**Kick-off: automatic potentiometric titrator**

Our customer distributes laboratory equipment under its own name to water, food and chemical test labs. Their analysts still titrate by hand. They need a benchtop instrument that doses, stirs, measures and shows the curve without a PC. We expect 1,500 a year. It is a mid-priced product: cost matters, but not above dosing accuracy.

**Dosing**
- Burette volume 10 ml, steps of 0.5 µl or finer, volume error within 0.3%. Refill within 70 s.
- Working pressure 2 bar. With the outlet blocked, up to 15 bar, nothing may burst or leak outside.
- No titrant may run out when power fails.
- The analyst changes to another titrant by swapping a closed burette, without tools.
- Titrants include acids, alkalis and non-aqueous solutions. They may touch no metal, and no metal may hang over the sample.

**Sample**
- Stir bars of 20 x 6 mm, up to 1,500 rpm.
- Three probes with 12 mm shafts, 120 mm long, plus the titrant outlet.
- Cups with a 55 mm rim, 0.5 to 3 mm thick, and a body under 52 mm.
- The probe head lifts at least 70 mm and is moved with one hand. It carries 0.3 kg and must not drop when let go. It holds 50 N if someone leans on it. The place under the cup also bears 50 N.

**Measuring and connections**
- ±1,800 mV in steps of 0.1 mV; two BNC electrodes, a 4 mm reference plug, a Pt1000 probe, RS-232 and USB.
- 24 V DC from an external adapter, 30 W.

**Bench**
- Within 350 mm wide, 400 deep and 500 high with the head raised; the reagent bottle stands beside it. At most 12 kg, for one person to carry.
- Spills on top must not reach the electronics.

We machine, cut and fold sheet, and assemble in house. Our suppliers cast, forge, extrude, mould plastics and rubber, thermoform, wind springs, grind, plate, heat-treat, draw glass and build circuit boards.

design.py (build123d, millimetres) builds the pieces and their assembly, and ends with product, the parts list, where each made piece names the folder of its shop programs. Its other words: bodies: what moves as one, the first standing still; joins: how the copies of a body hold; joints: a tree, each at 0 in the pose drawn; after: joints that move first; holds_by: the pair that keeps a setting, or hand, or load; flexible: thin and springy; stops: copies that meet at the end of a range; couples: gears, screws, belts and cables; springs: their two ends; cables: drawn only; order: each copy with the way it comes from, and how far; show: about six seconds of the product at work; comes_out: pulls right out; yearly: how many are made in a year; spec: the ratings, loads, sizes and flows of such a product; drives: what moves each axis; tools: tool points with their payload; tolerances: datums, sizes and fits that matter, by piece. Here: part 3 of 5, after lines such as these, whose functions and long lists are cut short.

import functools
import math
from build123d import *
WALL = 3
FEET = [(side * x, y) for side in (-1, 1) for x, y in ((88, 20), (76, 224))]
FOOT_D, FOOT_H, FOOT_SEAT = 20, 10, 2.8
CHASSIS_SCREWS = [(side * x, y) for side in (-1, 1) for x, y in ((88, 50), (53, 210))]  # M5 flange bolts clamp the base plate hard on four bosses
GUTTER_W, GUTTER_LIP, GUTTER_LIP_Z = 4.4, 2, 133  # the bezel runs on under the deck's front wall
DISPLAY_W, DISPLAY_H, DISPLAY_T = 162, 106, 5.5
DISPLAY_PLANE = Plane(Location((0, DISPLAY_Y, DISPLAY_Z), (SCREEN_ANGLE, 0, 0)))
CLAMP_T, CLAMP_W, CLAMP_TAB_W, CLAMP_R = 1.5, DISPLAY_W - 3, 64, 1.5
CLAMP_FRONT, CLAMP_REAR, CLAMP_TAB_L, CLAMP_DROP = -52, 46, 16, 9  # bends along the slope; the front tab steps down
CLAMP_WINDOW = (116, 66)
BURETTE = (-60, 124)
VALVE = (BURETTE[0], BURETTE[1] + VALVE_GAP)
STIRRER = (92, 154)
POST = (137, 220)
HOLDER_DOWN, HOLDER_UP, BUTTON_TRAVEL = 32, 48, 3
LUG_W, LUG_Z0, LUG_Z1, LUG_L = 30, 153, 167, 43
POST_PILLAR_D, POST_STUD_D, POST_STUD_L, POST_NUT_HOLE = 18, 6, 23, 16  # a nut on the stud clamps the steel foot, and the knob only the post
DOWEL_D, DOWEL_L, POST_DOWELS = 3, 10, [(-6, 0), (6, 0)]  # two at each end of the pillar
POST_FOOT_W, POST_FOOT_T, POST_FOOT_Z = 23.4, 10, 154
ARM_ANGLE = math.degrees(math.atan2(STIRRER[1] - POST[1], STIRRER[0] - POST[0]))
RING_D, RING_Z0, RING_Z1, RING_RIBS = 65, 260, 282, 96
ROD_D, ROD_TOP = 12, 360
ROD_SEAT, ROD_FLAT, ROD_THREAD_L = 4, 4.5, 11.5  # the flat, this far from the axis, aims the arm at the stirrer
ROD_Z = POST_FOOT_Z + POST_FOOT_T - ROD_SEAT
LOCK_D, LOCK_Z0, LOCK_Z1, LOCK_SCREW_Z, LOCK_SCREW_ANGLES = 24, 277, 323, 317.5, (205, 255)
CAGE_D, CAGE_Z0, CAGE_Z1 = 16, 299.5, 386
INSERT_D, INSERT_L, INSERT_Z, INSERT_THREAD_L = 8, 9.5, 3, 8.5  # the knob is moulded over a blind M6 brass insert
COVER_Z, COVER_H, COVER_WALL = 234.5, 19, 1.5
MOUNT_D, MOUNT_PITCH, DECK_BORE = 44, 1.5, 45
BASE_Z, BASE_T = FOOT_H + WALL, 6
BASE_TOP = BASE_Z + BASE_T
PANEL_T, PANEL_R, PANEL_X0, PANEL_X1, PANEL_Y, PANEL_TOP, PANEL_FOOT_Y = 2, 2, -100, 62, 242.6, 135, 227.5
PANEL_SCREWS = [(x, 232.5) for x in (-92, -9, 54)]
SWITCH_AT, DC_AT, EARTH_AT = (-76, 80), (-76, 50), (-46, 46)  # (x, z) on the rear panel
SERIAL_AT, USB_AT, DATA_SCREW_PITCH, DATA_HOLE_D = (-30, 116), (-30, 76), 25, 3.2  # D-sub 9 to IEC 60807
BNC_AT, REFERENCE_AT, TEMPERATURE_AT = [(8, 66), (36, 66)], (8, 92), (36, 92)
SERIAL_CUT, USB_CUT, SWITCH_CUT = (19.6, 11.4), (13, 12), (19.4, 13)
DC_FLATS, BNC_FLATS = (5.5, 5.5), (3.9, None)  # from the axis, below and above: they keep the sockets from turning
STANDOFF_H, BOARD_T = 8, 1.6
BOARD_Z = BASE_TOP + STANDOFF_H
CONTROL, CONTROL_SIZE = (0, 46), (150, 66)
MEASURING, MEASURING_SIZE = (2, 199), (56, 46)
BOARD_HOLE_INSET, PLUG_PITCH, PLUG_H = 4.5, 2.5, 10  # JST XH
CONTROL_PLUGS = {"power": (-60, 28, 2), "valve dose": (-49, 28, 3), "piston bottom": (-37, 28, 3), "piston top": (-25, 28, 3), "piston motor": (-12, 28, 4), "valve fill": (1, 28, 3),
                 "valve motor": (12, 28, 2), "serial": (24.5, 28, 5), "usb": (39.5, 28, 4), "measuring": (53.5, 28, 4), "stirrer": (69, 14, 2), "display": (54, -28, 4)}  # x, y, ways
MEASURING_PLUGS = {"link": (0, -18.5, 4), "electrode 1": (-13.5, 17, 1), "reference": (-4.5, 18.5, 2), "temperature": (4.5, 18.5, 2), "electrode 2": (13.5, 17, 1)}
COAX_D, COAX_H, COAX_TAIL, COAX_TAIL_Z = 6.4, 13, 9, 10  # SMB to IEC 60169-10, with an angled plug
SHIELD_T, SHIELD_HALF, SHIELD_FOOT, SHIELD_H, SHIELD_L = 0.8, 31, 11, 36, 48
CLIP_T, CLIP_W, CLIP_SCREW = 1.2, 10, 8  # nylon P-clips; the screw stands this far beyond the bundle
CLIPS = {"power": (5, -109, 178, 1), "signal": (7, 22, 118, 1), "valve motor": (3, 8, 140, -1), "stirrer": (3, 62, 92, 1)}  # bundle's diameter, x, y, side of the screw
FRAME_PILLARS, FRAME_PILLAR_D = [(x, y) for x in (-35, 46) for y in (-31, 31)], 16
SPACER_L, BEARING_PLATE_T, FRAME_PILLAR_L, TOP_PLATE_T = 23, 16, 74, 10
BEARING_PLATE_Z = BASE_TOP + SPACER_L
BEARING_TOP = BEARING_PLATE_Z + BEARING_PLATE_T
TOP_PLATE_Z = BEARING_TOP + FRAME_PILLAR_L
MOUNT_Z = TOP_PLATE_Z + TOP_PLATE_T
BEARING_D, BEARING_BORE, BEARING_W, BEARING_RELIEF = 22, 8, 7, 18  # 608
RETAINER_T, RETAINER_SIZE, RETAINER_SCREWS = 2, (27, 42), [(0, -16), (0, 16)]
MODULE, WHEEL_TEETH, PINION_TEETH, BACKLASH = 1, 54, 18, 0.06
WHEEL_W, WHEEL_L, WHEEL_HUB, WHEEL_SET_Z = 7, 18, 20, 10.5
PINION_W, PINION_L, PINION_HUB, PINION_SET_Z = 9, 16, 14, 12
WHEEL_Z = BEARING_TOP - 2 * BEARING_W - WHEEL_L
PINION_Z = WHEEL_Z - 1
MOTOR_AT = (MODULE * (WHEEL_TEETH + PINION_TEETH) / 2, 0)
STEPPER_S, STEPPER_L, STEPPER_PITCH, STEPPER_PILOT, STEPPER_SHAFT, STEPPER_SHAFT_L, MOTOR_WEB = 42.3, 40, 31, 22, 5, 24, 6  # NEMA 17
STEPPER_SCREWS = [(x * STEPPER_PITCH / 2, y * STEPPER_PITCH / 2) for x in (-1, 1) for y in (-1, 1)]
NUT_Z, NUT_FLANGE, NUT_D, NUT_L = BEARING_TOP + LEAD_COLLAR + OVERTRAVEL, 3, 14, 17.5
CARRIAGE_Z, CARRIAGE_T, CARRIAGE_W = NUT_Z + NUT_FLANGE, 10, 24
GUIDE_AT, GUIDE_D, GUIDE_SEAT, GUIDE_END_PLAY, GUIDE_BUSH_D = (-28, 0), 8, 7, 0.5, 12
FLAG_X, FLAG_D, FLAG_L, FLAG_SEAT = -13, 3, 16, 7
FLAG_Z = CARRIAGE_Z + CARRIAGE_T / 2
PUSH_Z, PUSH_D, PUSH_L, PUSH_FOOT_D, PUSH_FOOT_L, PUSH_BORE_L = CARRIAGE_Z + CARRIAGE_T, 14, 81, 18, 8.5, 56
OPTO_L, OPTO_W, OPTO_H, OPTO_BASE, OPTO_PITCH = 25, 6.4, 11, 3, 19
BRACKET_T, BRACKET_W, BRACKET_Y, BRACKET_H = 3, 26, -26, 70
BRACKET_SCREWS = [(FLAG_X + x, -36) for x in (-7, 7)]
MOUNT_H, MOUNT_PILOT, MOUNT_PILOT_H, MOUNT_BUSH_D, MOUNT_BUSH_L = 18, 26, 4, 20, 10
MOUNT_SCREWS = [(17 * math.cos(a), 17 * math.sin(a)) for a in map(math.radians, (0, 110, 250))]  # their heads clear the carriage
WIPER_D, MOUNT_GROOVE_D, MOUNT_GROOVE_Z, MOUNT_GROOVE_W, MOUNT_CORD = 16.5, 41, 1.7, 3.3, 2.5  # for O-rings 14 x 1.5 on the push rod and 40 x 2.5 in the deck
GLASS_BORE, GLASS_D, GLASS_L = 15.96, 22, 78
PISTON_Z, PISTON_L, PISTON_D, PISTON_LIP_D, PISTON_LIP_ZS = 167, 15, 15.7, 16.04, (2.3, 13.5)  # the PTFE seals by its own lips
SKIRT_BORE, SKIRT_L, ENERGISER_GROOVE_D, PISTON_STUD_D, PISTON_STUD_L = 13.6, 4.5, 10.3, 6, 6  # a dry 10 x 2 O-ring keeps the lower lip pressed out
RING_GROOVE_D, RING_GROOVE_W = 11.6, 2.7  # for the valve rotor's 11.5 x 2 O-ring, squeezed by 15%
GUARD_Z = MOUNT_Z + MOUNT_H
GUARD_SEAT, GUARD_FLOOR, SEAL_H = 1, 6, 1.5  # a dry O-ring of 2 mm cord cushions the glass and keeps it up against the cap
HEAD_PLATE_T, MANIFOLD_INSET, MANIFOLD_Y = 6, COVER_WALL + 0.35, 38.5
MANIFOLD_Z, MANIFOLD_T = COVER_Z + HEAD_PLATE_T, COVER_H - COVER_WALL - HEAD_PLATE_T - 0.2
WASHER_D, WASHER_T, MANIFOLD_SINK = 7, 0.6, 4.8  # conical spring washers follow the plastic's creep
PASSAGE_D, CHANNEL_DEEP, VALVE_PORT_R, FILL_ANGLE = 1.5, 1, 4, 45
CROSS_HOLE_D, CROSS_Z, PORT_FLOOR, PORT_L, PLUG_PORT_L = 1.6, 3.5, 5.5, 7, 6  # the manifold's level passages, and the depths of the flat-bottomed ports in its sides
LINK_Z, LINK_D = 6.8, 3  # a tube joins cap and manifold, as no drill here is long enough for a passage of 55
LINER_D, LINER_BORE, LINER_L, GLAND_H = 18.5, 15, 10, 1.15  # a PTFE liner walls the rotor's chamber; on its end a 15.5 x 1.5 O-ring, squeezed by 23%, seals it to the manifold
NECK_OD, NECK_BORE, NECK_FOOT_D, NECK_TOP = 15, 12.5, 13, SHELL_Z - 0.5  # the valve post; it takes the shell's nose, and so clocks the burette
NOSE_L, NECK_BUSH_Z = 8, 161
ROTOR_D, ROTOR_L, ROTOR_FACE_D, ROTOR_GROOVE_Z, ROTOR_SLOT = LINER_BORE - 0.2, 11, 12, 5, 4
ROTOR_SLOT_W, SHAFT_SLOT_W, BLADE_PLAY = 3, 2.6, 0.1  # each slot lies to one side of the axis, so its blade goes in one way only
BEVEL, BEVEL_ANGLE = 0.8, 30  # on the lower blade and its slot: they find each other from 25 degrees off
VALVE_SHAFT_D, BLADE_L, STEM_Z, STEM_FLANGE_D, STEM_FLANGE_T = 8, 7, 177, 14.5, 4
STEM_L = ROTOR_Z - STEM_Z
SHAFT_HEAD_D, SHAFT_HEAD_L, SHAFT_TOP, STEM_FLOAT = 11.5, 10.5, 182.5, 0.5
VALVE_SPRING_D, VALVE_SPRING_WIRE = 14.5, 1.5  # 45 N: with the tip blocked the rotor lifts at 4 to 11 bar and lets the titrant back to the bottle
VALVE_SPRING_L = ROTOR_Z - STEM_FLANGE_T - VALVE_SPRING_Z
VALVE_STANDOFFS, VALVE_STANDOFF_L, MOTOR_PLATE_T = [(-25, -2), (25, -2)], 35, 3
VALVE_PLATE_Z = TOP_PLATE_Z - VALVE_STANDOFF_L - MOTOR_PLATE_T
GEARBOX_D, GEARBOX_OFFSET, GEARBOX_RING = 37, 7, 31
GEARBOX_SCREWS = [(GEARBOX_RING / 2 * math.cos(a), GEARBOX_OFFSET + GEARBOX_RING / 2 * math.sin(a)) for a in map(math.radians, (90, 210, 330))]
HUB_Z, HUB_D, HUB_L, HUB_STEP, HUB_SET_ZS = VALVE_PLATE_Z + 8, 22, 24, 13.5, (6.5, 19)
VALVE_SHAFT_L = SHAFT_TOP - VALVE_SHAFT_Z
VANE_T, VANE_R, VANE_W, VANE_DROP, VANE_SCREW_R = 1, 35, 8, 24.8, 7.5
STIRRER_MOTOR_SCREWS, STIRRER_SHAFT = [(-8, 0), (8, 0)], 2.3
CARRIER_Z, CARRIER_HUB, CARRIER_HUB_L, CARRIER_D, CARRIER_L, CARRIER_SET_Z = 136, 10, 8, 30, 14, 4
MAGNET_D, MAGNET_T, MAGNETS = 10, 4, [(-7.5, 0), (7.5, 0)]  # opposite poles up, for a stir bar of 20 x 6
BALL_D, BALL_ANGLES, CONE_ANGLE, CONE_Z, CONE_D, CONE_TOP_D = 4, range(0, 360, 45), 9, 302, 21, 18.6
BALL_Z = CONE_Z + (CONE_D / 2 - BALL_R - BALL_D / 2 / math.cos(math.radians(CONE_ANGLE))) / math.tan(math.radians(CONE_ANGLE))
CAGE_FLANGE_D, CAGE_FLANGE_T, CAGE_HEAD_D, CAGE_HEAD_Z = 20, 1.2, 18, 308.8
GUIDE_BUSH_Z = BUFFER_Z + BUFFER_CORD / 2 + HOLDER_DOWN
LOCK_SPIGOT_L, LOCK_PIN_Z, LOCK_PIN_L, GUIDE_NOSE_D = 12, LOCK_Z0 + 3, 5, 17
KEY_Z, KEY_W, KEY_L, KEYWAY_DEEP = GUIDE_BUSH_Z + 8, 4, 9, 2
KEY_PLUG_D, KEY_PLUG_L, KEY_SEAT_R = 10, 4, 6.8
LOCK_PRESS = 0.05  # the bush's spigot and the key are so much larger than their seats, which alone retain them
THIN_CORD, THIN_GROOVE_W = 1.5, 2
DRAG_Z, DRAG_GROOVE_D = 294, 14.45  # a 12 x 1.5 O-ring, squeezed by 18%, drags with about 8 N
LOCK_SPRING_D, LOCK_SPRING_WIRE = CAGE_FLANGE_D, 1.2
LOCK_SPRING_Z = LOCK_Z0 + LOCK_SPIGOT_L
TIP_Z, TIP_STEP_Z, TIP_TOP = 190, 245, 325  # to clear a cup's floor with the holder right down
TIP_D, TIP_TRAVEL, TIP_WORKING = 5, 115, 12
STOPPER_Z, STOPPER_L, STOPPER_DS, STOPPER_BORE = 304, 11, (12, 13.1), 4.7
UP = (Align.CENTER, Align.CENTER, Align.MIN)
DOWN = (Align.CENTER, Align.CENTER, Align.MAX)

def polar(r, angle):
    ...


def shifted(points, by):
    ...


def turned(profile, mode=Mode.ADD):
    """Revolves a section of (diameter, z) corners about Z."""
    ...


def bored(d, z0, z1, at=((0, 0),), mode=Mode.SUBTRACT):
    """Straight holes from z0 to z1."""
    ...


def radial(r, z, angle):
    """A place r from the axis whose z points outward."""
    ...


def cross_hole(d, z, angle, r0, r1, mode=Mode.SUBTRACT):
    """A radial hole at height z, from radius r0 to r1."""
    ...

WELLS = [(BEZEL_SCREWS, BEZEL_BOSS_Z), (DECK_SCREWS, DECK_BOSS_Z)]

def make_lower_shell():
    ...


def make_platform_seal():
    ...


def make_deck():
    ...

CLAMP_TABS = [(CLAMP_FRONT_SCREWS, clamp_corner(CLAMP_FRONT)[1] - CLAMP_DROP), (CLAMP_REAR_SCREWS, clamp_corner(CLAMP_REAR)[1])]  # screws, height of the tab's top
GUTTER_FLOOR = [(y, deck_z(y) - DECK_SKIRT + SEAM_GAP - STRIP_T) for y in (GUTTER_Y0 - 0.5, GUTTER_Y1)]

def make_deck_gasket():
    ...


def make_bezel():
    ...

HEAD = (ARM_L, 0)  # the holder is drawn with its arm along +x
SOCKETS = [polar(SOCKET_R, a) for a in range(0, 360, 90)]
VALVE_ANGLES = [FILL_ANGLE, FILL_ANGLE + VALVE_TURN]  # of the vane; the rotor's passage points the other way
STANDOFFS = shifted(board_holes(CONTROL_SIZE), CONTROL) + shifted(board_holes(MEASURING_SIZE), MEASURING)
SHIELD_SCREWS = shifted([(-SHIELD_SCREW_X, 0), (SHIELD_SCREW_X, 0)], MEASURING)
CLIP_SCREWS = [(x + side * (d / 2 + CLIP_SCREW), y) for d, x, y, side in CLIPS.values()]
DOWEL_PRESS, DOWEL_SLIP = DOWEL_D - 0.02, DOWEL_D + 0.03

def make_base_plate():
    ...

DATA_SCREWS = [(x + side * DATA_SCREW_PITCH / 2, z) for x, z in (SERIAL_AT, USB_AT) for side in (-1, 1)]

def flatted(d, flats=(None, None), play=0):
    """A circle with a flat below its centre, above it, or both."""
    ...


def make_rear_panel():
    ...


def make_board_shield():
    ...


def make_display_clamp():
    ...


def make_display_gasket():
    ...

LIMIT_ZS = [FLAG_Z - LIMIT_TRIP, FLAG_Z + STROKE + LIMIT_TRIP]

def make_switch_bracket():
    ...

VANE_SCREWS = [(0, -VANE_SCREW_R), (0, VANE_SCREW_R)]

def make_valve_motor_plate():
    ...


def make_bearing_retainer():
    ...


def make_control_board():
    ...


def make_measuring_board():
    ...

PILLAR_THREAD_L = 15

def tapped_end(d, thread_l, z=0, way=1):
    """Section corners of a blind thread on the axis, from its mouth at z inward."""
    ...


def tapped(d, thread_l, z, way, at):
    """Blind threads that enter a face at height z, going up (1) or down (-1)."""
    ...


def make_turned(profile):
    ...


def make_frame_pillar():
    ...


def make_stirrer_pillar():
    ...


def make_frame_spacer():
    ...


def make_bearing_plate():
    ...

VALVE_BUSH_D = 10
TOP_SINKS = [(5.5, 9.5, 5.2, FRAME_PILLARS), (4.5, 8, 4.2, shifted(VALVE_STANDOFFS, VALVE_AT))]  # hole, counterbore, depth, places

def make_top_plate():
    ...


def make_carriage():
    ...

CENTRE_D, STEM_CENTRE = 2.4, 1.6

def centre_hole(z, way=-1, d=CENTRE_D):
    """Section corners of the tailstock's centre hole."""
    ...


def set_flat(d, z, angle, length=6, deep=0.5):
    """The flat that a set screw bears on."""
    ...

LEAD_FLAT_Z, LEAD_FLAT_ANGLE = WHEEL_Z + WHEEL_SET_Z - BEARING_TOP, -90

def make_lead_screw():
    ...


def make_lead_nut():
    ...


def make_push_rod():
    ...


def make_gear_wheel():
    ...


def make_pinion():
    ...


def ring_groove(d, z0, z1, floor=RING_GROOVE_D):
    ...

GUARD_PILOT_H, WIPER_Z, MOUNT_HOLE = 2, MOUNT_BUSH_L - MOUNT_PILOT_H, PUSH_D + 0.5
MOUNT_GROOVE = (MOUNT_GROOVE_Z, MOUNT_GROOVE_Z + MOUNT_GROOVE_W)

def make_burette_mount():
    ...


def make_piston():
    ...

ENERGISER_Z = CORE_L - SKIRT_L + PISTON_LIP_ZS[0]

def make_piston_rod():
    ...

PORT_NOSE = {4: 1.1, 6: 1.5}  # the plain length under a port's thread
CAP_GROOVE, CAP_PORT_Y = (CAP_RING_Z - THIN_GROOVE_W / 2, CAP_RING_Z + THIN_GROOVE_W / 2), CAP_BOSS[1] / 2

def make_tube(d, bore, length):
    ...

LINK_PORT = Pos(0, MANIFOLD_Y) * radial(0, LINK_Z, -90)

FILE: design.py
LINER_FIT_D = LINER_D + 0.06
VALVE_LINER = [(LINER_BORE, 0), (LINER_FIT_D - 0.8, 0), (LINER_FIT_D, 0.8), (LINER_FIT_D, LINER_L), (LINER_BORE + 0.8, LINER_L), (LINER_BORE, LINER_L - 1)]


def make_valve_liner():
    return make_turned(VALVE_LINER)


NECK_L, NECK_SEAT_Z, NECK_HOLE, NECK_FIT_D = NECK_TOP - MOUNT_Z, NECK_BUSH_Z - MOUNT_Z, VALVE_SHAFT_D + 0.5, NECK_FOOT_D + 0.03
VALVE_POST = [(NECK_HOLE, -TOP_PLATE_T), (NECK_FIT_D - 1, -TOP_PLATE_T), (NECK_FIT_D, 0.5 - TOP_PLATE_T), (NECK_FIT_D, 0), (NECK_OD, 0), (NECK_OD, NECK_L - 0.3), (NECK_OD - 0.6, NECK_L), (NECK_BORE + 1, NECK_L),
              (NECK_BORE, NECK_L - 0.8), (NECK_BORE, NECK_SEAT_Z + CARRIAGE_T + 0.5), (GUIDE_BUSH_D, NECK_SEAT_Z + CARRIAGE_T), (GUIDE_BUSH_D, NECK_SEAT_Z), (NECK_HOLE, NECK_SEAT_Z)]


def make_valve_post():
    return make_turned(VALVE_POST)


def cut_across(*section):
    """Takes a section of (y, z) corners out of a piece, right through along x."""
    with BuildSketch(Plane.YZ, mode=Mode.PRIVATE) as cut:
        Polygon(*section, align=None)
    extrude(cut.sketch, ROTOR_D, both=True, mode=Mode.SUBTRACT)


ROTOR_GROOVE = (ROTOR_GROOVE_Z, ROTOR_GROOVE_Z + RING_GROOVE_W)  # its O-ring keeps what weeps from the face out of the drive
VALVE_ROTOR = [(0, 0), (ROTOR_D - 0.8, 0), (ROTOR_D, 0.4), *ring_groove(ROTOR_D, *ROTOR_GROOVE), (ROTOR_D, ROTOR_L - 1), (ROTOR_FACE_D, ROTOR_L - 1), (ROTOR_FACE_D, ROTOR_L), (0, ROTOR_L)]


def make_valve_rotor():
    with BuildPart() as rotor:
        turned(VALVE_ROTOR)
        with BuildSketch(Plane.XY.offset(ROTOR_L)), Locations((-VALVE_PORT_R / 2, 0)):
            SlotCenterToCenter(VALVE_PORT_R, PASSAGE_D)
        extrude(amount=-CHANNEL_DEEP, mode=Mode.SUBTRACT)
        cut_across((0, 0), (ROTOR_SLOT_W, 0), (ROTOR_SLOT_W, ROTOR_SLOT), (0, ROTOR_SLOT))
    return rotor.part


SHAFT_FIT_D, STEM_TOP, BEVEL_L = VALVE_SHAFT_D - 0.04, STEM_L + ROTOR_SLOT - 0.5, BEVEL / math.tan(math.radians(BEVEL_ANGLE))
VALVE_STEM = [*centre_hole(0, 1, STEM_CENTRE)[::-1], (SHAFT_FIT_D - 1, 0), (SHAFT_FIT_D, 0.5), (SHAFT_FIT_D, STEM_L - STEM_FLANGE_T), (STEM_FLANGE_D, STEM_L - STEM_FLANGE_T),
              (STEM_FLANGE_D, STEM_TOP - 0.4), (STEM_FLANGE_D - 0.8, STEM_TOP), (0, STEM_TOP)]
LOWER_BLADE, UPPER_BLADE = (BLADE_PLAY, SHAFT_SLOT_W - BLADE_PLAY), (0, ROTOR_SLOT_W)  # y of the flanks: loose in the drive, snug in the rotor


def make_valve_stem():
    with BuildPart() as stem:
        turned(VALVE_STEM)
        for side, low, high in zip((-1, 1), LOWER_BLADE, UPPER_BLADE):
            clear = side * STEM_FLANGE_D
            cut_across((low - side * BEVEL, 0), (low, BEVEL_L), (low, BLADE_L), (clear, BLADE_L), (clear, 0))
            cut_across((high, STEM_TOP), (high, STEM_L), (clear, STEM_L), (clear, STEM_TOP))
    return stem.part


HUB_SET_ANGLE, SHAFT_JOURNAL_L, SHAFT_SLOT_L = -90 - FILL_ANGLE, VALVE_SHAFT_L - SHAFT_HEAD_L, SHAFT_TOP - STEM_Z + STEM_FLOAT
VALVE_SHAFT = [*centre_hole(0, 1)[::-1], (SHAFT_FIT_D - 1, 0), (SHAFT_FIT_D, 0.5), (SHAFT_FIT_D, SHAFT_JOURNAL_L), (SHAFT_HEAD_D, SHAFT_JOURNAL_L), (SHAFT_HEAD_D, VALVE_SHAFT_L - 0.3),
               (SHAFT_HEAD_D - 0.6, VALVE_SHAFT_L), (0, VALVE_SHAFT_L)]
VALVE_FLAT_Z = HUB_SET_ZS[1] - HUB_STEP


def make_valve_shaft():
    top, floor = VALVE_SHAFT_L, VALVE_SHAFT_L - SHAFT_SLOT_L
    with BuildPart() as shaft:
        turned(VALVE_SHAFT)
        cut_across((-BEVEL, top), (0, top - BEVEL_L), (0, floor), (SHAFT_SLOT_W, floor), (SHAFT_SLOT_W, top - BEVEL_L), (SHAFT_SLOT_W + BEVEL, top))
        set_flat(VALVE_SHAFT_D, VALVE_FLAT_Z, HUB_SET_ANGLE)
    return shaft.part


VANE_THREAD_L = 6
VALVE_HUB = [(6.02, 0), (HUB_D - 1, 0), (HUB_D, 0.5), (HUB_D, HUB_L - 0.5), (HUB_D - 1, HUB_L), (VALVE_SHAFT_D + 0.8, HUB_L), (VALVE_SHAFT_D, HUB_L - 0.4), (VALVE_SHAFT_D, HUB_STEP), (6.02, HUB_STEP)]


def make_valve_hub():
    with BuildPart() as hub:
        turned(VALVE_HUB)
        for z in HUB_SET_ZS:
            cross_hole(4, z, HUB_SET_ANGLE, 0, HUB_D)
        tapped(2.5, VANE_THREAD_L, HUB_L, -1, VANE_SCREWS)
    return hub.part


def make_valve_spring():
    return make_tube(VALVE_SPRING_D, VALVE_SPRING_D - 2 * VALVE_SPRING_WIRE, VALVE_SPRING_L)


# ---------------------------------------------------------------- stirrer rotor, post core and lock

MAGNET_CARRIER = [(STIRRER_SHAFT + 0.02, 0), (CARRIER_HUB - 0.6, 0), (CARRIER_HUB, 0.3), (CARRIER_HUB, CARRIER_HUB_L), (CARRIER_D - 0.6, CARRIER_HUB_L), (CARRIER_D, CARRIER_HUB_L + 0.3),
                  (CARRIER_D, CARRIER_L - 0.3), (CARRIER_D - 0.6, CARRIER_L), (STIRRER_SHAFT + 0.02, CARRIER_L)]
MAGNET_POCKET = MAGNET_D + 0.1


def make_magnet_carrier():
    with BuildPart() as carrier:
        turned(MAGNET_CARRIER)
        bored(MAGNET_POCKET, CARRIER_L - MAGNET_T, CARRIER_L, MAGNETS)
        cross_hole(3, CARRIER_SET_Z, 90, -CARRIER_HUB, CARRIER_HUB)
    return carrier.part


POST_PILLAR_L, DOWEL_HOLE_L = POST_FOOT_Z - BASE_TOP, DOWEL_L / 2 + 1.5
POST_STUD_TOP, POST_STUD_PLAIN = POST_PILLAR_L + POST_STUD_L, POST_FOOT_T - 3
POST_PILLAR = [*tapped_end(5, PILLAR_THREAD_L)[::-1], (POST_PILLAR_D - 1, 0), (POST_PILLAR_D, 0.5), (POST_PILLAR_D, POST_PILLAR_L - 0.5), (POST_PILLAR_D - 1, POST_PILLAR_L), (POST_STUD_D, POST_PILLAR_L),
               (POST_STUD_D, POST_STUD_TOP - 0.7), (POST_STUD_D - 1.4, POST_STUD_TOP), (0, POST_STUD_TOP)]


def make_post_pillar():
    with BuildPart() as piece:
        turned(POST_PILLAR)
        bored(DOWEL_PRESS, 0, DOWEL_HOLE_L, POST_DOWELS)
        bored(DOWEL_PRESS, POST_PILLAR_L - DOWEL_HOLE_L, POST_PILLAR_L, POST_DOWELS)
    return piece.part


def post_foot_plan():
    with BuildSketch() as outline, Locations((-LUG_L / 2, 0)):
        SlotCenterToCenter(LUG_L, POST_FOOT_W)
    return outline.sketch


def rod_seat_plan():
    """The pocket that takes the rod's end one way only, its flat toward the stirrer."""
    with BuildSketch() as outline, Locations(polar((ROD_FLAT - ROD_D / 2) / 2, ARM_ANGLE)):
        RectangleRounded(ROD_D / 2 + ROD_FLAT + 0.05, ROD_D + 0.05, 2, rotation=ARM_ANGLE)
    return outline.sketch


POST_FOOT_HOLES, POST_FOOT_DOWELS = [(0, 0), (-LUG_L, 0)], shifted(POST_DOWELS, (-LUG_L, 0))


def make_post_foot():
    with BuildPart() as foot:
        extrude(post_foot_plan(), POST_FOOT_T)
        bored(6.4, 0, POST_FOOT_T, POST_FOOT_HOLES)
        bored(DOWEL_SLIP, 0, POST_FOOT_T, POST_FOOT_DOWELS)
        extrude(Pos(0, 0, POST_FOOT_T) * rod_seat_plan(), -ROD_SEAT, mode=Mode.SUBTRACT)
    return foot.part


ROD_L, ROD_FLAT_L = ROD_TOP - ROD_Z, ROD_SEAT + 0.3
POST_ROD = [*tapped_end(6, ROD_THREAD_L)[::-1], (ROD_D - 1, 0), (ROD_D, 0.5), (ROD_D, ROD_L - 2), (ROD_D - 1.6, ROD_L), (0, ROD_L)]
KEYWAY_L, KEYWAY_W = HOLDER_UP + HOLDER_DOWN + KEY_L + 1, KEY_W + 0.04  # its upper end stops the holder; at the lower the buffer has 1 mm to give
KEYWAY_Z = KEY_Z + HOLDER_UP + KEY_L / 2 - KEYWAY_L / 2 - ROD_Z


def make_post_rod():
    with BuildPart() as rod:
        turned(POST_ROD)
        with BuildSketch(Plane.YZ.offset(ROD_D / 2)), Locations((0, KEYWAY_Z)):
            SlotOverall(KEYWAY_L, KEYWAY_W, rotation=90)
        extrude(amount=-KEYWAY_DEEP, mode=Mode.SUBTRACT)
        set_flat(ROD_D, ROD_FLAT_L / 2, 0, ROD_FLAT_L, ROD_D / 2 - ROD_FLAT)
    return rod.part


GUIDE_SHOULDER, GUIDE_L, GUIDE_BORE, KEY_AT = LOCK_Z0 - GUIDE_BUSH_Z, CAGE_Z0 - BUTTON_TRAVEL - GUIDE_BUSH_Z, ROD_D + 0.07, KEY_Z - GUIDE_BUSH_Z

GUIDE_SPIGOT_TOP, DRAG_GROOVE = GUIDE_SHOULDER + LOCK_SPIGOT_L, [DRAG_Z - GUIDE_BUSH_Z + side * THIN_GROOVE_W / 2 for side in (-1, 1)]
HOLDER_BUSH = [(GUIDE_BORE, 0), (LOCK_D - 2, 0), (LOCK_D, 1), (LOCK_D, GUIDE_SHOULDER), (CONE_D + LOCK_PRESS, GUIDE_SHOULDER), (CONE_D + LOCK_PRESS, GUIDE_SPIGOT_TOP - 0.8), (CONE_D - 0.5, GUIDE_SPIGOT_TOP),
               (GUIDE_NOSE_D, GUIDE_SPIGOT_TOP), (GUIDE_NOSE_D, GUIDE_L - 0.4), (GUIDE_NOSE_D - 0.8, GUIDE_L), (GUIDE_BORE, GUIDE_L), *ring_groove(GUIDE_BORE, *DRAG_GROOVE, DRAG_GROOVE_D)[::-1]]
KEY_SLOT = (KEY_L + 0.1, KEY_W + 0.1)


def make_holder_bush():
    with BuildPart() as bush:
        turned(HOLDER_BUSH)
        cross_hole(KEY_PLUG_D, KEY_AT, 0, KEY_SEAT_R, LOCK_D)
        with BuildSketch(Plane.YZ), Locations((0, KEY_AT)):
            SlotOverall(*KEY_SLOT, rotation=90)
        extrude(amount=KEY_SEAT_R, mode=Mode.SUBTRACT)
        cross_hole(DOWEL_PRESS, LOCK_PIN_Z - GUIDE_BUSH_Z, 0, 0, LOCK_D)
    return bush.part


KEY_TONGUE_H, KEY_FIT_D = KEY_SEAT_R - (ROD_D / 2 - KEYWAY_DEEP) - 0.15, KEY_PLUG_D + LOCK_PRESS
HOLDER_KEY = [(0, -KEY_TONGUE_H), (KEY_FIT_D - 0.6, -KEY_TONGUE_H), (KEY_FIT_D - 0.6, 0), (KEY_FIT_D, 0.5), (KEY_FIT_D, KEY_PLUG_L - 0.3), (KEY_FIT_D - 0.6, KEY_PLUG_L), (0, KEY_PLUG_L)]


def key_plan():
    with BuildSketch() as outline:
        SlotOverall(KEY_L, KEY_W)
    return outline.sketch


def make_holder_key():
    with BuildPart() as key:
        turned([(0, 0), *HOLDER_KEY[2:]])
        extrude(key_plan(), -KEY_TONGUE_H)
    return key.part


LOCK_L, LOCK_NOTCH_W, LOCK_NOTCH_L = LOCK_Z1 - LOCK_Z0, DOWEL_D + 0.05, LOCK_PIN_Z - LOCK_Z0 + DOWEL_D / 2 + 0.5
CONE_START = CONE_Z - LOCK_Z0
CONE_END = CONE_START + (CONE_D - CONE_TOP_D) / 2 / math.tan(math.radians(CONE_ANGLE))
LOCK_HOUSING = [(CONE_D + 0.6, 0), (LOCK_D - 0.6, 0), (LOCK_D, 0.3), (LOCK_D, LOCK_L - 0.3), (LOCK_D - 0.6, LOCK_L), (CAGE_D + 0.1, LOCK_L), (CAGE_D + 0.1, CONE_END + 3), (CONE_TOP_D, CONE_END + 2),
                (CONE_TOP_D, CONE_END), (CONE_D, CONE_START), (CONE_D, 0.3)]


def lock_notch():
    """The notch that the bush's pin clocks the housing by."""
    with BuildSketch(Plane.YZ.offset(LOCK_D / 2)) as notch:
        SlotOverall(2 * LOCK_NOTCH_L, LOCK_NOTCH_W, rotation=90)
    return notch.sketch


def make_lock_housing():
    with BuildPart() as housing:
        turned(LOCK_HOUSING)
        extrude(lock_notch(), CONE_D - LOCK_D, mode=Mode.SUBTRACT)
        for angle in LOCK_SCREW_ANGLES:
            cross_hole(3, LOCK_SCREW_Z - LOCK_Z0, angle, 0, LOCK_D)
    return housing.part


CAGE_L, CAGE_BORE, BALL_HOLE, CAGE_HEAD_L = CAGE_Z1 - CAGE_Z0, ROD_D + 0.5, BALL_D + 0.1, CAGE_HEAD_Z - CAGE_Z0
BALL_CAGE = [(CAGE_BORE, 0), (CAGE_FLANGE_D, 0), (CAGE_FLANGE_D, CAGE_FLANGE_T), (CAGE_HEAD_D, CAGE_FLANGE_T), (CAGE_HEAD_D, CAGE_HEAD_L), (CAGE_D, CAGE_HEAD_L + 1), (CAGE_D, CAGE_L - 0.6),
             (CAGE_D - 1, CAGE_L), (CAGE_BORE, CAGE_L)]


def make_ball_cage():
    with BuildPart() as cage:
        turned(BALL_CAGE)
        for angle in BALL_ANGLES:
            cross_hole(BALL_HOLE, BALL_Z - CAGE_Z0, angle, 0, CAGE_D)
    return cage.part


def make_lock_spring():
    return make_tube(LOCK_SPRING_D, LOCK_SPRING_D - 2 * LOCK_SPRING_WIRE, CAGE_Z0 - LOCK_SPRING_Z)


# ---------------------------------------------------------------- bought parts

CAP_HEADS = {3: (5.5, 2.5), 4: (7, 3), 5: (8.5, 4), 6: (10, 5)}  # head, key
PAN_HEADS = {2.5: (5, 2.1), 3: (5.6, 2.4), 4: (8, 3.1), 2.2: (4.2, 1.8), 2.9: (5.5, 2.4), 3.5: (6.6, 2.9)}  # head, height


def hexagon(across_flats, z0, z1, mode=Mode.ADD):
    with BuildSketch(Plane.XY.offset(z0), mode=Mode.PRIVATE) as outline:
        RegularPolygon(across_flats / 2, 6, major_radius=False)
    extrude(outline.sketch, z1 - z0, mode=mode)


@functools.cache
def make_cap_screw(d, length):
    head, key = CAP_HEADS[d]
    with BuildPart() as screw:
        turned([(0, -length), (0.78 * d, -length), (d, 0.12 * d - length), (d, 0), (head, 0), (head, 0.9 * d), (0.9 * head, d), (0, d)])
        hexagon(key, 0.45 * d, d, Mode.SUBTRACT)
    return screw.part


@functools.cache
def make_pan_screw(d, length, point=0.12):
    head, high = PAN_HEADS[d]
    with BuildPart() as screw:
        turned([(0, -length), (max(1 - 2 * point, 0.2) * d, -length), (d, point * d - length), (d, 0), (head, 0), (head, 0.45 * high), (0.6 * head, high), (0, high)])
        with Locations((0, 0, high)), PolarLocations(0, 2, angular_range=180):
            Box(0.5 * head, 0.12 * head, high / 2, align=DOWN, mode=Mode.SUBTRACT)
    return screw.part


@functools.cache
def make_button_screw(d, length):
    head, high = 1.9 * d, 0.55 * d
    with BuildPart() as screw:
        turned([(0, -length), (0.78 * d, -length), (d, 0.12 * d - length), (d, 0), (head, 0), (head, 0.15 * high), (0.9 * head, 0.4 * high), (0.45 * head, high), (0, high)])
        hexagon(0.5 * d + 0.5, 0.4 * high, high, Mode.SUBTRACT)
    return screw.part


def make_flange_bolt():
    """DIN 6921, M5 x 10."""
    with BuildPart() as bolt:
        hexagon(8, 0, 5.4)
        turned([(0, -10), (3.9, -10), (5, -9.2), (5, 0), (11.8, 0), (11.8, 1), (8, 1.8), (0, 1.8)])
    return bolt.part


def make_tapping_screw(d, length):
    return make_pan_screw(d, length, 0.8)


@functools.cache
def make_set_screw(d, length):
    with BuildPart() as screw:
        turned([(0, -length), (0.78 * d, -length), (d, 0.12 * d - length), (d, 0), (0, 0)])
        hexagon(d / 2, -0.39 * length, 0, Mode.SUBTRACT)
    return screw.part


def make_insert():
    return make_turned([(POST_STUD_D, 0), (INSERT_D, 0), (INSERT_D, INSERT_L), (0, INSERT_L), (0, INSERT_THREAD_L), (POST_STUD_D, INSERT_THREAD_L)])


@functools.cache
def make_nut(d, across_flats, high):
    with BuildPart() as nut:
        hexagon(across_flats, 0, high)
        bored(d, 0, high)
    return nut.part


JACK_POST_H = 5


def make_standoff(across_flats=5.5, high=STANDOFF_H, floor=2):
    with BuildPart() as standoff:
        hexagon(across_flats, 0, high)
        bored(3, -6, 0, mode=Mode.ADD)
        bored(3, floor, high)
    return standoff.part


def make_clip(d):
    """A P-clip, closed; the bundle runs along y and the screw stands at +x."""
    r, screw = d / 2 + CLIP_T, d / 2 + CLIP_SCREW
    with BuildPart() as clip:
        with BuildSketch(Plane.XZ):
            Rectangle(screw + CLIP_W / 2, 2 * CLIP_T, align=(Align.MIN, Align.MIN))
            with Locations((0, r)):
                Circle(r)
                Circle(d / 2, mode=Mode.SUBTRACT)
        extrude(amount=CLIP_W / 2, both=True)
        fillet(clip.edges().filter_by(Axis.Z).group_by(Axis.X)[-1], 0.4 * CLIP_W)
        bored(4.4, 0, 2 * CLIP_T, [(screw, 0)])
    return clip.part


def make_pin(d, length):
    return make_turned([(0, 0), (0.8 * d, 0), (d, 0.1 * d), (d, length - 0.1 * d), (0.8 * d, length), (0, length)])


def make_bush(bore, d, length):
    return make_turned([(bore, 0.3), (bore + 0.6, 0), (d - 0.6, 0), (d, 0.3), (d, length - 0.3), (d - 0.6, length), (bore + 0.6, length), (bore, length - 0.3)])


def make_flanged_bush():
    return make_turned([(VALVE_SHAFT_D, -9), (VALVE_BUSH_D - 0.6, -9), (VALVE_BUSH_D, -8.2), (VALVE_BUSH_D, 0), (15, 0), (15, 1), (VALVE_SHAFT_D, 1)])


def make_foot():
    return make_turned([(4.3, 0), (FOOT_D, 0), (17.3, 1 - FOOT_H), (15, -FOOT_H), (9, -FOOT_H), (9, -FOOT_SEAT), (4.3, -FOOT_SEAT)])


def stepper_block(top, tall):
    with BuildPart() as block:
        with Locations((0, 0, top)):
            Box(STEPPER_S, STEPPER_S, tall, align=DOWN)
        chamfer(block.edges().filter_by(Axis.Z), 4.5)
    return block.part


def make_stepper_caps():
    with BuildPart() as caps:
        add(stepper_block(0, 8))
        add(stepper_block(9 - STEPPER_L, 9))
        bored(STEPPER_PILOT, 0, 2, mode=Mode.ADD)
        bored(STEPPER_SHAFT + 0.2, -7, 2)
        bored(3, -4.5, 0, STEPPER_SCREWS)
        with Locations((0, -STEPPER_S / 2, 5 - STEPPER_L)):
            Box(8, 6, 6)  # socket for the leads
    return caps.part


def make_stepper_stator():
    return stepper_block(-8, STEPPER_L - 17)


def make_motor_shaft(d, z0, z1, flat_l=0):
    with BuildPart() as shaft:
        turned([(0, z0), (d, z0), (d, z1 - 0.3), (d - 0.6, z1), (0, z1)])
        if flat_l:
            set_flat(d, z1 - flat_l / 2, 90, flat_l)
    return shaft.part


def make_gear_motor():
    """Drawn with its gearbox behind the shaft."""
    middle = [(0, GEARBOX_OFFSET)]
    with BuildPart() as motor:
        for d, z0, z1 in ((GEARBOX_D, -26.5, 0), (34.5, -57.3, -26.5), (10, -59.8, -57.3)):
            bored(d, z0, z1, middle, Mode.ADD)
        bored(12, 0, 6, mode=Mode.ADD)
        bored(6.06, -6, 6)
        bored(3, -3.6, 0, GEARBOX_SCREWS)
        with Locations((-11, GEARBOX_OFFSET, -57.3), (11, GEARBOX_OFFSET, -57.3)):
            Box(0.5, 3, 6, align=DOWN)
    return motor.part


def make_stirrer_motor():
    with BuildPart() as motor:
        turned([(0, -40.3), (10, -40.3), (10, -37.8), (26.7, -37.8), (26.7, -32.3), (27.7, -32.3), (27.7, -0.9), (25.9, 0), (10, 0), (10, 2), (0, 2)])
        bored(STIRRER_SHAFT + 0.04, -3, 2)
        bored(2.5, -3.6, 0, STIRRER_MOTOR_SCREWS)
        with Locations((-9, 0, -37.8), (9, 0, -37.8)):
            Box(0.4, 2.8, 5, align=DOWN)
    return motor.part


def make_optical_switch():
    with BuildPart() as switch:
        Box(OPTO_L, OPTO_W, OPTO_BASE, align=UP)
        Box(13, OPTO_W, OPTO_H, align=UP)
        with Locations((0, 0, OPTO_BASE + 0.5)):
            Box(5, OPTO_W, OPTO_H, align=UP, mode=Mode.SUBTRACT)
        bored(3.2, 0, OPTO_BASE, [(-OPTO_PITCH / 2, 0), (OPTO_PITCH / 2, 0)])
    return switch.part


def make_display():
    with BuildPart() as display:
        Box(DISPLAY_W, DISPLAY_H, DISPLAY_T, align=DOWN)
    return display.part


DISPLAY_PLUG = (42, -4, -DISPLAY_T - 9)


def make_display_board():
    with BuildPart() as board:
        with Locations((0, (CLAMP_FRONT + CLAMP_REAR) / 2, -DISPLAY_T)):
            Box(CLAMP_WINDOW[0] - 6, CLAMP_WINDOW[1] - 6, 3, align=DOWN)
            Box(24, 24, 5, align=DOWN)
        with Locations(DISPLAY_PLUG):
            Box(6, 13, 7, align=UP)
    return board.part


@functools.cache
def make_plug(ways):
    """A keyed header with its plug in it."""
    with BuildPart() as plug:
        Box(PLUG_PITCH * (ways + 1), 5.8, 7, align=UP)
        Box(PLUG_PITCH * ways + 0.8, 4, PLUG_H, align=UP)
        with Locations((0, -2.4, 4)):
            Box(2, 1, 3, align=UP, mode=Mode.SUBTRACT)
    return plug.part


def make_coax_plug():
    """A board jack with its plug on it."""
    with BuildPart() as plug:
        Box(COAX_D, COAX_D, 2, align=UP)
        Cylinder(COAX_D / 2 - 0.2, COAX_H, align=UP)
        cross_hole(3.2, COAX_TAIL_Z, 90, 0, COAX_TAIL, Mode.ADD)
    return plug.part


SOCKET_L = 16
DC_NECK, DC_TAGS, DC_L = 14, (-3, 3), 18.5
SWITCH_BODY, SWITCH_TAGS, SWITCH_L = 12.5, (-7, 0), 20


def make_round_socket(flange, nose, nose_l, mouth, thread, flats=(None, None)):
    """A panel socket: its flange lies on z = 0, its thread and solder tag point to -z."""
    neck = flatted(thread, flats[::-1])
    with BuildPart() as socket:
        turned([(0, 0), (flange, 0), (flange, 2), (nose, 2), (nose, nose_l), (mouth, nose_l), (mouth, nose_l - 8), (0, nose_l - 8)])
        extrude(neck, 4 - SOCKET_L)
        bored(2, -SOCKET_L, 0, mode=Mode.ADD)
    return socket.part


def make_dc_socket():
    neck = flatted(12, DC_FLATS)
    with BuildPart() as socket:
        Cylinder(6.9, 2, align=UP)
        extrude(neck, -DC_NECK)
        bored(6.3, -8, 2)  # for a 5.5 x 2.5 plug
        bored(2.45, -8, 0, mode=Mode.ADD)
        with Locations(*[(x, 0, -DC_NECK) for x in DC_TAGS]):
            Box(0.5, 3, DC_L - DC_NECK, align=DOWN)
    return socket.part


def make_data_socket(cut):
    with BuildPart() as socket:
        Box(DATA_SCREW_PITCH + 6, cut[1] + 2, 1, align=UP)
        Box(cut[0] - 0.6, cut[1] - 0.6, SOCKET_L, align=DOWN)
        Box(cut[0] - 2.6, cut[1] - 2.6, 6, align=UP)
        with Locations((0, 0, 1)):
            Box(cut[0] - 4, cut[1] - 4, 6, align=UP, mode=Mode.SUBTRACT)
        bored(3.2, 0, 1, [(-DATA_SCREW_PITCH / 2, 0), (DATA_SCREW_PITCH / 2, 0)])
    return socket.part


def make_power_switch():
    with BuildPart() as switch:
        Box(21, 15, 2, align=UP)
        Box(19, 12.7, SWITCH_BODY, align=DOWN)
        with Locations(*[(x, 0) for x in SWITCH_TAGS]):
            Box(0.8, 4.8, SWITCH_L, align=DOWN)
        with BuildSketch(Plane.XZ):
            Polygon((-8.3, 2), (8.3, 2), (8.3, 5), (0, 3), (-8.3, 2.6), align=None)  # rocker
            Polygon((-10.2, -PANEL_T), (-9.5, -7), (9.5, -7), (10.2, -PANEL_T), align=None)  # catches
        extrude(amount=4, both=True)
    return switch.part


def make_glass_cylinder():
    """Its mouths lead the lips of piston and cap in."""
    return make_turned([(GLASS_BORE + 1, 0), (GLASS_D, 0), (GLASS_D, GLASS_L), (GLASS_BORE + 1, GLASS_L), (GLASS_BORE, GLASS_L - 1.4), (GLASS_BORE, 1.4)])


FITTING_Z, FITTING_L, FITTING_THREAD_L, FITTING_NOSE_D = MANIFOLD_Z + PORT_FLOOR, 21, 11, 4.8
LINK_L, LINK_FLANGE_T, LINK_FITTING_L, LINK_THREAD_L = MANIFOLD_Y - CAP_PORT_Y + 2 * PORT_L, 0.5, 16, 9
PORT_PLUG_L = PLUG_PORT_L - 0.2


def make_tube_fitting():
    """With the tube's flanged end in it."""
    return make_turned([(PASSAGE_D, 0), (FITTING_NOSE_D, 0), (FITTING_NOSE_D, PORT_NOSE[6] + 0.2), (6, PORT_NOSE[6] + 0.2), (6, FITTING_THREAD_L), (8.5, FITTING_THREAD_L + 0.5), (8.5, FITTING_L - 0.5),
                        (7.5, FITTING_L), (3, FITTING_L), (3, FITTING_L - 4), (PASSAGE_D, FITTING_L - 4)])


def make_link_tube():
    return make_turned([(PASSAGE_D, 0), (FITTING_NOSE_D, 0), *ring_groove(FITTING_NOSE_D, LINK_FLANGE_T, LINK_L - LINK_FLANGE_T, LINK_D), (FITTING_NOSE_D, LINK_L), (PASSAGE_D, LINK_L)])


def make_link_fitting():
    """Drawn from the port's floor; it presses the tube's flange onto it."""
    with BuildPart() as fitting:
        bored(FITTING_NOSE_D, LINK_FLANGE_T, LINK_THREAD_L, mode=Mode.ADD)
        bored(6, PORT_NOSE[6] + 0.2, LINK_THREAD_L, mode=Mode.ADD)
        hexagon(7, LINK_THREAD_L, LINK_FITTING_L)
        bored(LINK_D + 0.1, 0, LINK_FITTING_L)
    return fitting.part


def make_port_plug():
    with BuildPart() as plug:
        turned([(0, 0), (3.1, 0), (3.1, PORT_NOSE[4] + 0.2), (4, PORT_NOSE[4] + 0.2), (4, PORT_PLUG_L), (0, PORT_PLUG_L)])
        hexagon(2, PORT_PLUG_L - 2.5, PORT_PLUG_L, Mode.SUBTRACT)
    return plug.part


def make_dosing_tip():
    return make_turned([(1, TIP_Z), (2.4, TIP_Z), (3, TIP_Z + 2), (3, TIP_STEP_Z), (3.8, TIP_STEP_Z), (TIP_D, RING_Z0), (TIP_D, TIP_TOP), (1, TIP_TOP)])


def make_tip_stopper():
    return make_turned([(STOPPER_BORE, 0), (STOPPER_DS[0], 0), (STOPPER_DS[1], STOPPER_L), (STOPPER_BORE, STOPPER_L)])


def make_o_ring(inside, outside, cord):
    """An O-ring as it sits between two diameters."""
    with BuildPart() as ring:
        Torus((inside + outside) / 4, cord / 2)
    return ring.part


# ---------------------------------------------------------------- the assembly

FLIP = Rot(0, 180, 0)


def at(places, z, turn=Location()):
    return [Pos(x, y, z) * turn for x, y in places]


def on_panel(place, out=0):
    return Location(Plane((place[0], PANEL_Y + out, place[1]), x_dir=(1, 0, 0), z_dir=(0, 1, 0)))


def plugs(ways):
    return [Pos(board[0] + x, board[1] + y, BOARD_Z + BOARD_T) for board, table in ((CONTROL, CONTROL_PLUGS), (MEASURING, MEASURING_PLUGS)) for x, y, n in table.values() if n == ways]


def clips(size):
    return [Pos(x, y, BASE_TOP) * Rot(0, 0, 90 - 90 * side) for d, x, y, side in CLIPS.values() if d == size]


B, V, S = Pos(*BURETTE), Pos(*VALVE), Pos(*STIRRER)
ROTOR = V * Rot(0, 0, FILL_ANGLE)
HOLDER = Pos(*POST) * Rot(0, 0, ARM_ANGLE)
STEPPER = B * Pos(*MOTOR_AT, BEARING_PLATE_Z + MOTOR_WEB)
MESH = Rot(0, 0, 180 / PINION_TEETH)
PINION_AT = B * Pos(*MOTOR_AT, PINION_Z) * MESH
BURETTE_HEAD = B * Pos(0, 0, COVER_Z)
GLASS_Z = GUARD_Z + GUARD_SEAT + SEAL_H
TIP_AT = HOLDER * Pos(*HEAD) * Pos(*SOCKETS[3])
LIMITS = [B * Pos(FLAG_X, BRACKET_Y, z) * Rot(-90, 0, 0) for z in LIMIT_ZS]
VALVE_SWITCHES = [V * Rot(0, 0, a) * Pos(VANE_R, 0, VALVE_PLATE_Z + MOTOR_PLATE_T) for a in VALVE_ANGLES]
SWITCH_SCREWS = [place * Pos(side * OPTO_PITCH / 2, 0, OPTO_BASE) for place in LIMITS + VALVE_SWITCHES for side in (-1, 1)]
CLAMP_SCREWS = [place for places, z in CLAMP_TABS for place in at(places, z - CLAMP_T, FLIP)]
BEARING_ZS = [BEARING_TOP - 2 * BEARING_W, BEARING_TOP - BEARING_W]
WASHER_Z = MANIFOLD_Z + MANIFOLD_T - MANIFOLD_SINK
MANIFOLD_AT = B * Pos(0, 0, MANIFOLD_Z)
LINK_ENDS = [MANIFOLD_AT * place * Pos(0, 0, -PORT_L) for place in (radial(CAP_PORT_Y, LINK_Z, 90), LINK_PORT)]
GUTTER_WAY = Vector(GUTTER_FLOOR[1]) - Vector(GUTTER_FLOOR[0])
STRIP_AT = Pos(0, *GUTTER_FLOOR[1]) * Rot(math.degrees(math.atan2(GUTTER_WAY.Y, GUTTER_WAY.X)), 0, 0) * Pos(0, -GUTTER_W / 2, 0)

if __name__ == "__main__":
    pillar_piece, spacer, stirrer_pillar, foot, standoff = make_frame_pillar(), make_frame_spacer(), make_stirrer_pillar(), make_foot(), make_standoff()
    opto, fitting, ball, dowel, washer = make_optical_switch(), make_tube_fitting(), Sphere(BALL_D / 2), make_pin(DOWEL_D, DOWEL_L), make_tube(WASHER_D, 3.2, WASHER_T)
    outer_ring, inner_ring, magnet = make_bush(13.1, BEARING_D, BEARING_W), make_tube(12.5, BEARING_BORE, BEARING_W), Cylinder(MAGNET_D / 2, MAGNET_T, align=UP)
    bnc, m3x6, jack_post = make_round_socket(12.7, 9.6, 14, 8.2, 9.5, BNC_FLATS), make_pan_screw(3, 6), make_standoff(4.8, JACK_POST_H, 1)
    flange_bolt, link_fitting, port_plug = make_flange_bolt(), make_link_fitting(), make_port_plug()
    assembly = Compound(children=[
        Location() * make_lower_shell(),  # Lower shell-1
        Location() * make_deck(),  # Deck-1
        Location() * make_bezel(),  # Bezel-1
        STRIP_AT * make_deck_gasket(),  # Deck gasket-1
        S * make_platform_seal(),  # Platform seal-1
        *[place * make_tapping_screw(3.5, 13) for places, top in WELLS for place in at(places, top - WALL, FLIP)],  # Cover screw
        *[place * foot for place in at(FEET, FOOT_H)],  # Foot
        *[place * make_pan_screw(4, 12) for place in at(FEET, FOOT_H - FOOT_SEAT, FLIP)],  # Foot screw
        DISPLAY_PLANE.location * make_display_gasket(),  # Display gasket-1
        DISPLAY_PLANE.location * make_display(),  # Touch display-1
        DISPLAY_PLANE.location * make_display_board(),  # Display board-1
        Location() * make_display_clamp(),  # Display clamp-1
        *[place * make_tapping_screw(2.9, 9.5) for place in CLAMP_SCREWS],  # Display screw
        Pos(0, 0, BASE_Z) * make_base_plate(),  # Base plate-1
        *[place * flange_bolt for place in at(CHASSIS_SCREWS, FOOT_H, FLIP)],  # Chassis bolt
        *[place * standoff for place in at(STANDOFFS, BASE_TOP)],  # Board standoff
        Pos(*CONTROL, BOARD_Z) * make_control_board(),  # Control board-1
        Pos(*MEASURING, BOARD_Z) * make_measuring_board(),  # Measuring board-1
        *[place * m3x6 for place in at(STANDOFFS, BOARD_Z + BOARD_T)],  # Board screw
        *[place * make_coax_plug() for place in plugs(1)],  # Coax plug
        *[place * make_plug(2) for place in plugs(2)],  # Two way plug
        *[place * make_plug(3) for place in plugs(3)],  # Three way plug
        *[place * make_plug(4) for place in plugs(4)],  # Four way plug
        *[place * make_plug(5) for place in plugs(5)],  # Five way plug
        Pos(*MEASURING, BASE_TOP) * make_board_shield(),  # Board shield-1
        *[place * m3x6 for place in at(SHIELD_SCREWS, BASE_TOP + SHIELD_T)],  # Shield screw
        *[place * make_clip(3) for place in clips(3)],  # Motor lead clip
        clips(5)[0] * make_clip(5),  # Power lead clip-1
        clips(7)[0] * make_clip(7),  # Signal lead clip-1
        *[place * make_pan_screw(4, 8) for place in at(CLIP_SCREWS, BASE_TOP + 2 * CLIP_T)],  # Clip screw
        Location() * make_rear_panel(),  # Rear panel-1
        *[place * m3x6 for place in at(PANEL_SCREWS, BASE_TOP + PANEL_T)],  # Panel screw
        on_panel(SWITCH_AT) * make_power_switch(),  # Power switch-1
        on_panel(DC_AT) * make_dc_socket(),  # DC socket-1
        on_panel(TEMPERATURE_AT) * make_round_socket(15, 12, 9, 9, 12),  # Temperature socket-1
        *[on_panel(place, -PANEL_T) * FLIP * make_nut(12, 14, 3) for place in (DC_AT, TEMPERATURE_AT)],  # Socket nut
        *[on_panel(place) * bnc for place in BNC_AT],  # Electrode socket
        *[on_panel(place, -PANEL_T) * FLIP * make_nut(9.5, 12.7, 2.5) for place in BNC_AT],  # Electrode socket nut
        on_panel(REFERENCE_AT) * make_round_socket(11, 10, 15, 4, 6),  # Reference post-1
        on_panel(EARTH_AT) * make_round_socket(11, 10, 12, 4, 6),  # Earth post-1
        *[on_panel(place, -PANEL_T) * FLIP * make_nut(6, 10, 3.2) for place in (REFERENCE_AT, EARTH_AT)],  # Post nut
        on_panel(SERIAL_AT) * make_data_socket(SERIAL_CUT),  # Serial socket-1
        on_panel(USB_AT) * make_data_socket(USB_CUT),  # USB socket-1
        *[on_panel(place, 1) * Rot(0, 0, 30) * jack_post for place in DATA_SCREWS[:2]],  # Jack post
        *[on_panel(place, 1) * m3x6 for place in DATA_SCREWS[2:]],  # Socket screw
        *[on_panel(place, -PANEL_T) * FLIP * Rot(0, 0, 30) * make_nut(3, 5.5, 2.4) for place in DATA_SCREWS],  # Data socket nut
        *[B * place * spacer for place in at(FRAME_PILLARS, BASE_TOP)],  # Frame spacer
        B * Pos(0, 0, BEARING_PLATE_Z) * make_bearing_plate(),  # Bearing plate-1
        *[B * place * pillar_piece for place in at(FRAME_PILLARS, BEARING_TOP)],  # Frame pillar
        *[B * place * make_cap_screw(5, 50) for place in at(FRAME_PILLARS, BASE_Z, FLIP)],  # Frame bolt
        B * Pos(0, 0, TOP_PLATE_Z) * make_top_plate(),  # Top plate-1
        *[B * place * make_cap_screw(5, 16) for place in at(FRAME_PILLARS, MOUNT_Z - TOP_SINKS[0][2])],  # Top plate screw
        *[B * Pos(0, 0, z) * outer_ring for z in BEARING_ZS],  # Bearing outer ring
        *[B * Pos(0, 0, z) * inner_ring for z in BEARING_ZS],  # Bearing inner ring
        B * Pos(0, 0, BEARING_TOP) * make_bearing_retainer(),  # Bearing retainer-1
        *[B * place * make_pan_screw(3, 8) for place in at(RETAINER_SCREWS, BEARING_TOP + RETAINER_T)],  # Retainer screw
        B * Pos(0, 0, BEARING_TOP) * make_lead_screw(),  # Lead screw-1
        B * Pos(0, 0, WHEEL_Z) * make_gear_wheel(),  # Gear wheel-1
        B * radial(BEARING_BORE / 2 + 5.5, WHEEL_Z + WHEEL_SET_Z, LEAD_FLAT_ANGLE) * make_set_screw(4, 6),  # Wheel set screw-1
        B * Pos(0, 0, WHEEL_Z) * FLIP * make_nut(8, 13, 4),  # Lock nut-1
        STEPPER * FLIP * make_stepper_caps(),  # Piston motor-1
        STEPPER * FLIP * make_stepper_stator(),  # Piston motor stator-1
        STEPPER * MESH * FLIP * make_motor_shaft(STEPPER_SHAFT, -6.8, STEPPER_SHAFT_L, 15),  # Piston motor shaft-1
        *[STEPPER * place * make_cap_screw(3, 10) for place in at(STEPPER_SCREWS, -MOTOR_WEB, FLIP)],  # Piston motor screw
        PINION_AT * make_pinion(),  # Pinion-1
        PINION_AT * radial(STEPPER_SHAFT / 2 + 3.5, PINION_SET_Z, 90) * make_set_screw(3, 4),  # Pinion set screw-1
        B * Pos(*GUIDE_AT, BEARING_TOP - GUIDE_SEAT) * make_pin(GUIDE_D - 0.03, FRAME_PILLAR_L + 2 * GUIDE_SEAT),  # Guide rod-1
        B * Pos(0, 0, NUT_Z) * make_lead_nut(),  # Lead nut-1
        B * Pos(0, 0, CARRIAGE_Z) * make_carriage(),  # Carriage-1
        B * Pos(*GUIDE_AT, CARRIAGE_Z) * make_bush(GUIDE_D, GUIDE_BUSH_D, CARRIAGE_T),  # Carriage bush-1
        B * Pos(FLAG_X, 0, 0) * radial(CARRIAGE_W / 2 - FLAG_SEAT, FLAG_Z, -90) * make_pin(FLAG_D, FLAG_L),  # Flag pin-1
        B * Pos(0, 0, PUSH_Z) * make_push_rod(),  # Push rod-1
        B * Pos(0, 0, PUSH_Z + PUSH_L) * make_piston_rod(),  # Piston rod-1
        B * Pos(0, 0, PUSH_Z + PUSH_L + ENERGISER_Z) * make_o_ring(ENERGISER_GROOVE_D, SKIRT_BORE, 2),  # Piston ring-1
        B * Pos(0, 0, PISTON_Z) * make_piston(),  # Piston-1
        B * Pos(0, 0, BEARING_TOP) * make_switch_bracket(),  # Switch bracket-1
        *[B * place * make_pan_screw(3, 8) for place in at(BRACKET_SCREWS, BEARING_TOP + BRACKET_T)],  # Bracket screw
        *[place * opto for place in LIMITS + VALVE_SWITCHES],  # Optical switch
        *[place * m3x6 for place in SWITCH_SCREWS],  # Switch screw
        B * Pos(0, 0, MOUNT_Z) * make_burette_mount(),  # Burette mount-1

        B * Pos(0, 0, MOUNT_Z - MOUNT_PILOT_H) * make_bush(PUSH_D, MOUNT_BUSH_D, MOUNT_BUSH_L),  # Mount bush-1
        B * Pos(0, 0, MOUNT_Z + WIPER_Z + THIN_GROOVE_W / 2) * make_o_ring(PUSH_D, WIPER_D, THIN_CORD),  # Wiper ring-1
        B * Pos(0, 0, MOUNT_Z + sum(MOUNT_GROOVE) / 2) * make_o_ring(MOUNT_GROOVE_D, DECK_BORE, MOUNT_CORD),  # Mount seal-1
        *[B * place * make_cap_screw(4, 16) for place in at(MOUNT_SCREWS, TOP_PLATE_Z, FLIP)],  # Mount screw
        V * Pos(0, 0, VALVE_PLATE_Z) * make_valve_motor_plate(),  # Valve motor plate-1
        V * Pos(0, 0, VALVE_PLATE_Z) * make_gear_motor(),  # Valve motor-1
        V * Pos(0, 0, VALVE_PLATE_Z) * Rot(0, 0, 180) * make_motor_shaft(6, -5.9, 21, 12),  # Valve motor shaft-1
        *[V * place * m3x6 for place in at(GEARBOX_SCREWS, VALVE_PLATE_Z + MOTOR_PLATE_T)],  # Valve motor screw
        *[V * place * make_nut(4, 7, VALVE_STANDOFF_L) for place in at(VALVE_STANDOFFS, TOP_PLATE_Z - VALVE_STANDOFF_L)],  # Valve standoff
        *[V * place * make_cap_screw(4, 12) for place in at(VALVE_STANDOFFS, VALVE_PLATE_Z, FLIP) + at(VALVE_STANDOFFS, MOUNT_Z - TOP_SINKS[1][2])],  # Standoff screw
        ROTOR * Pos(0, 0, HUB_Z) * make_valve_hub(),  # Valve hub-1
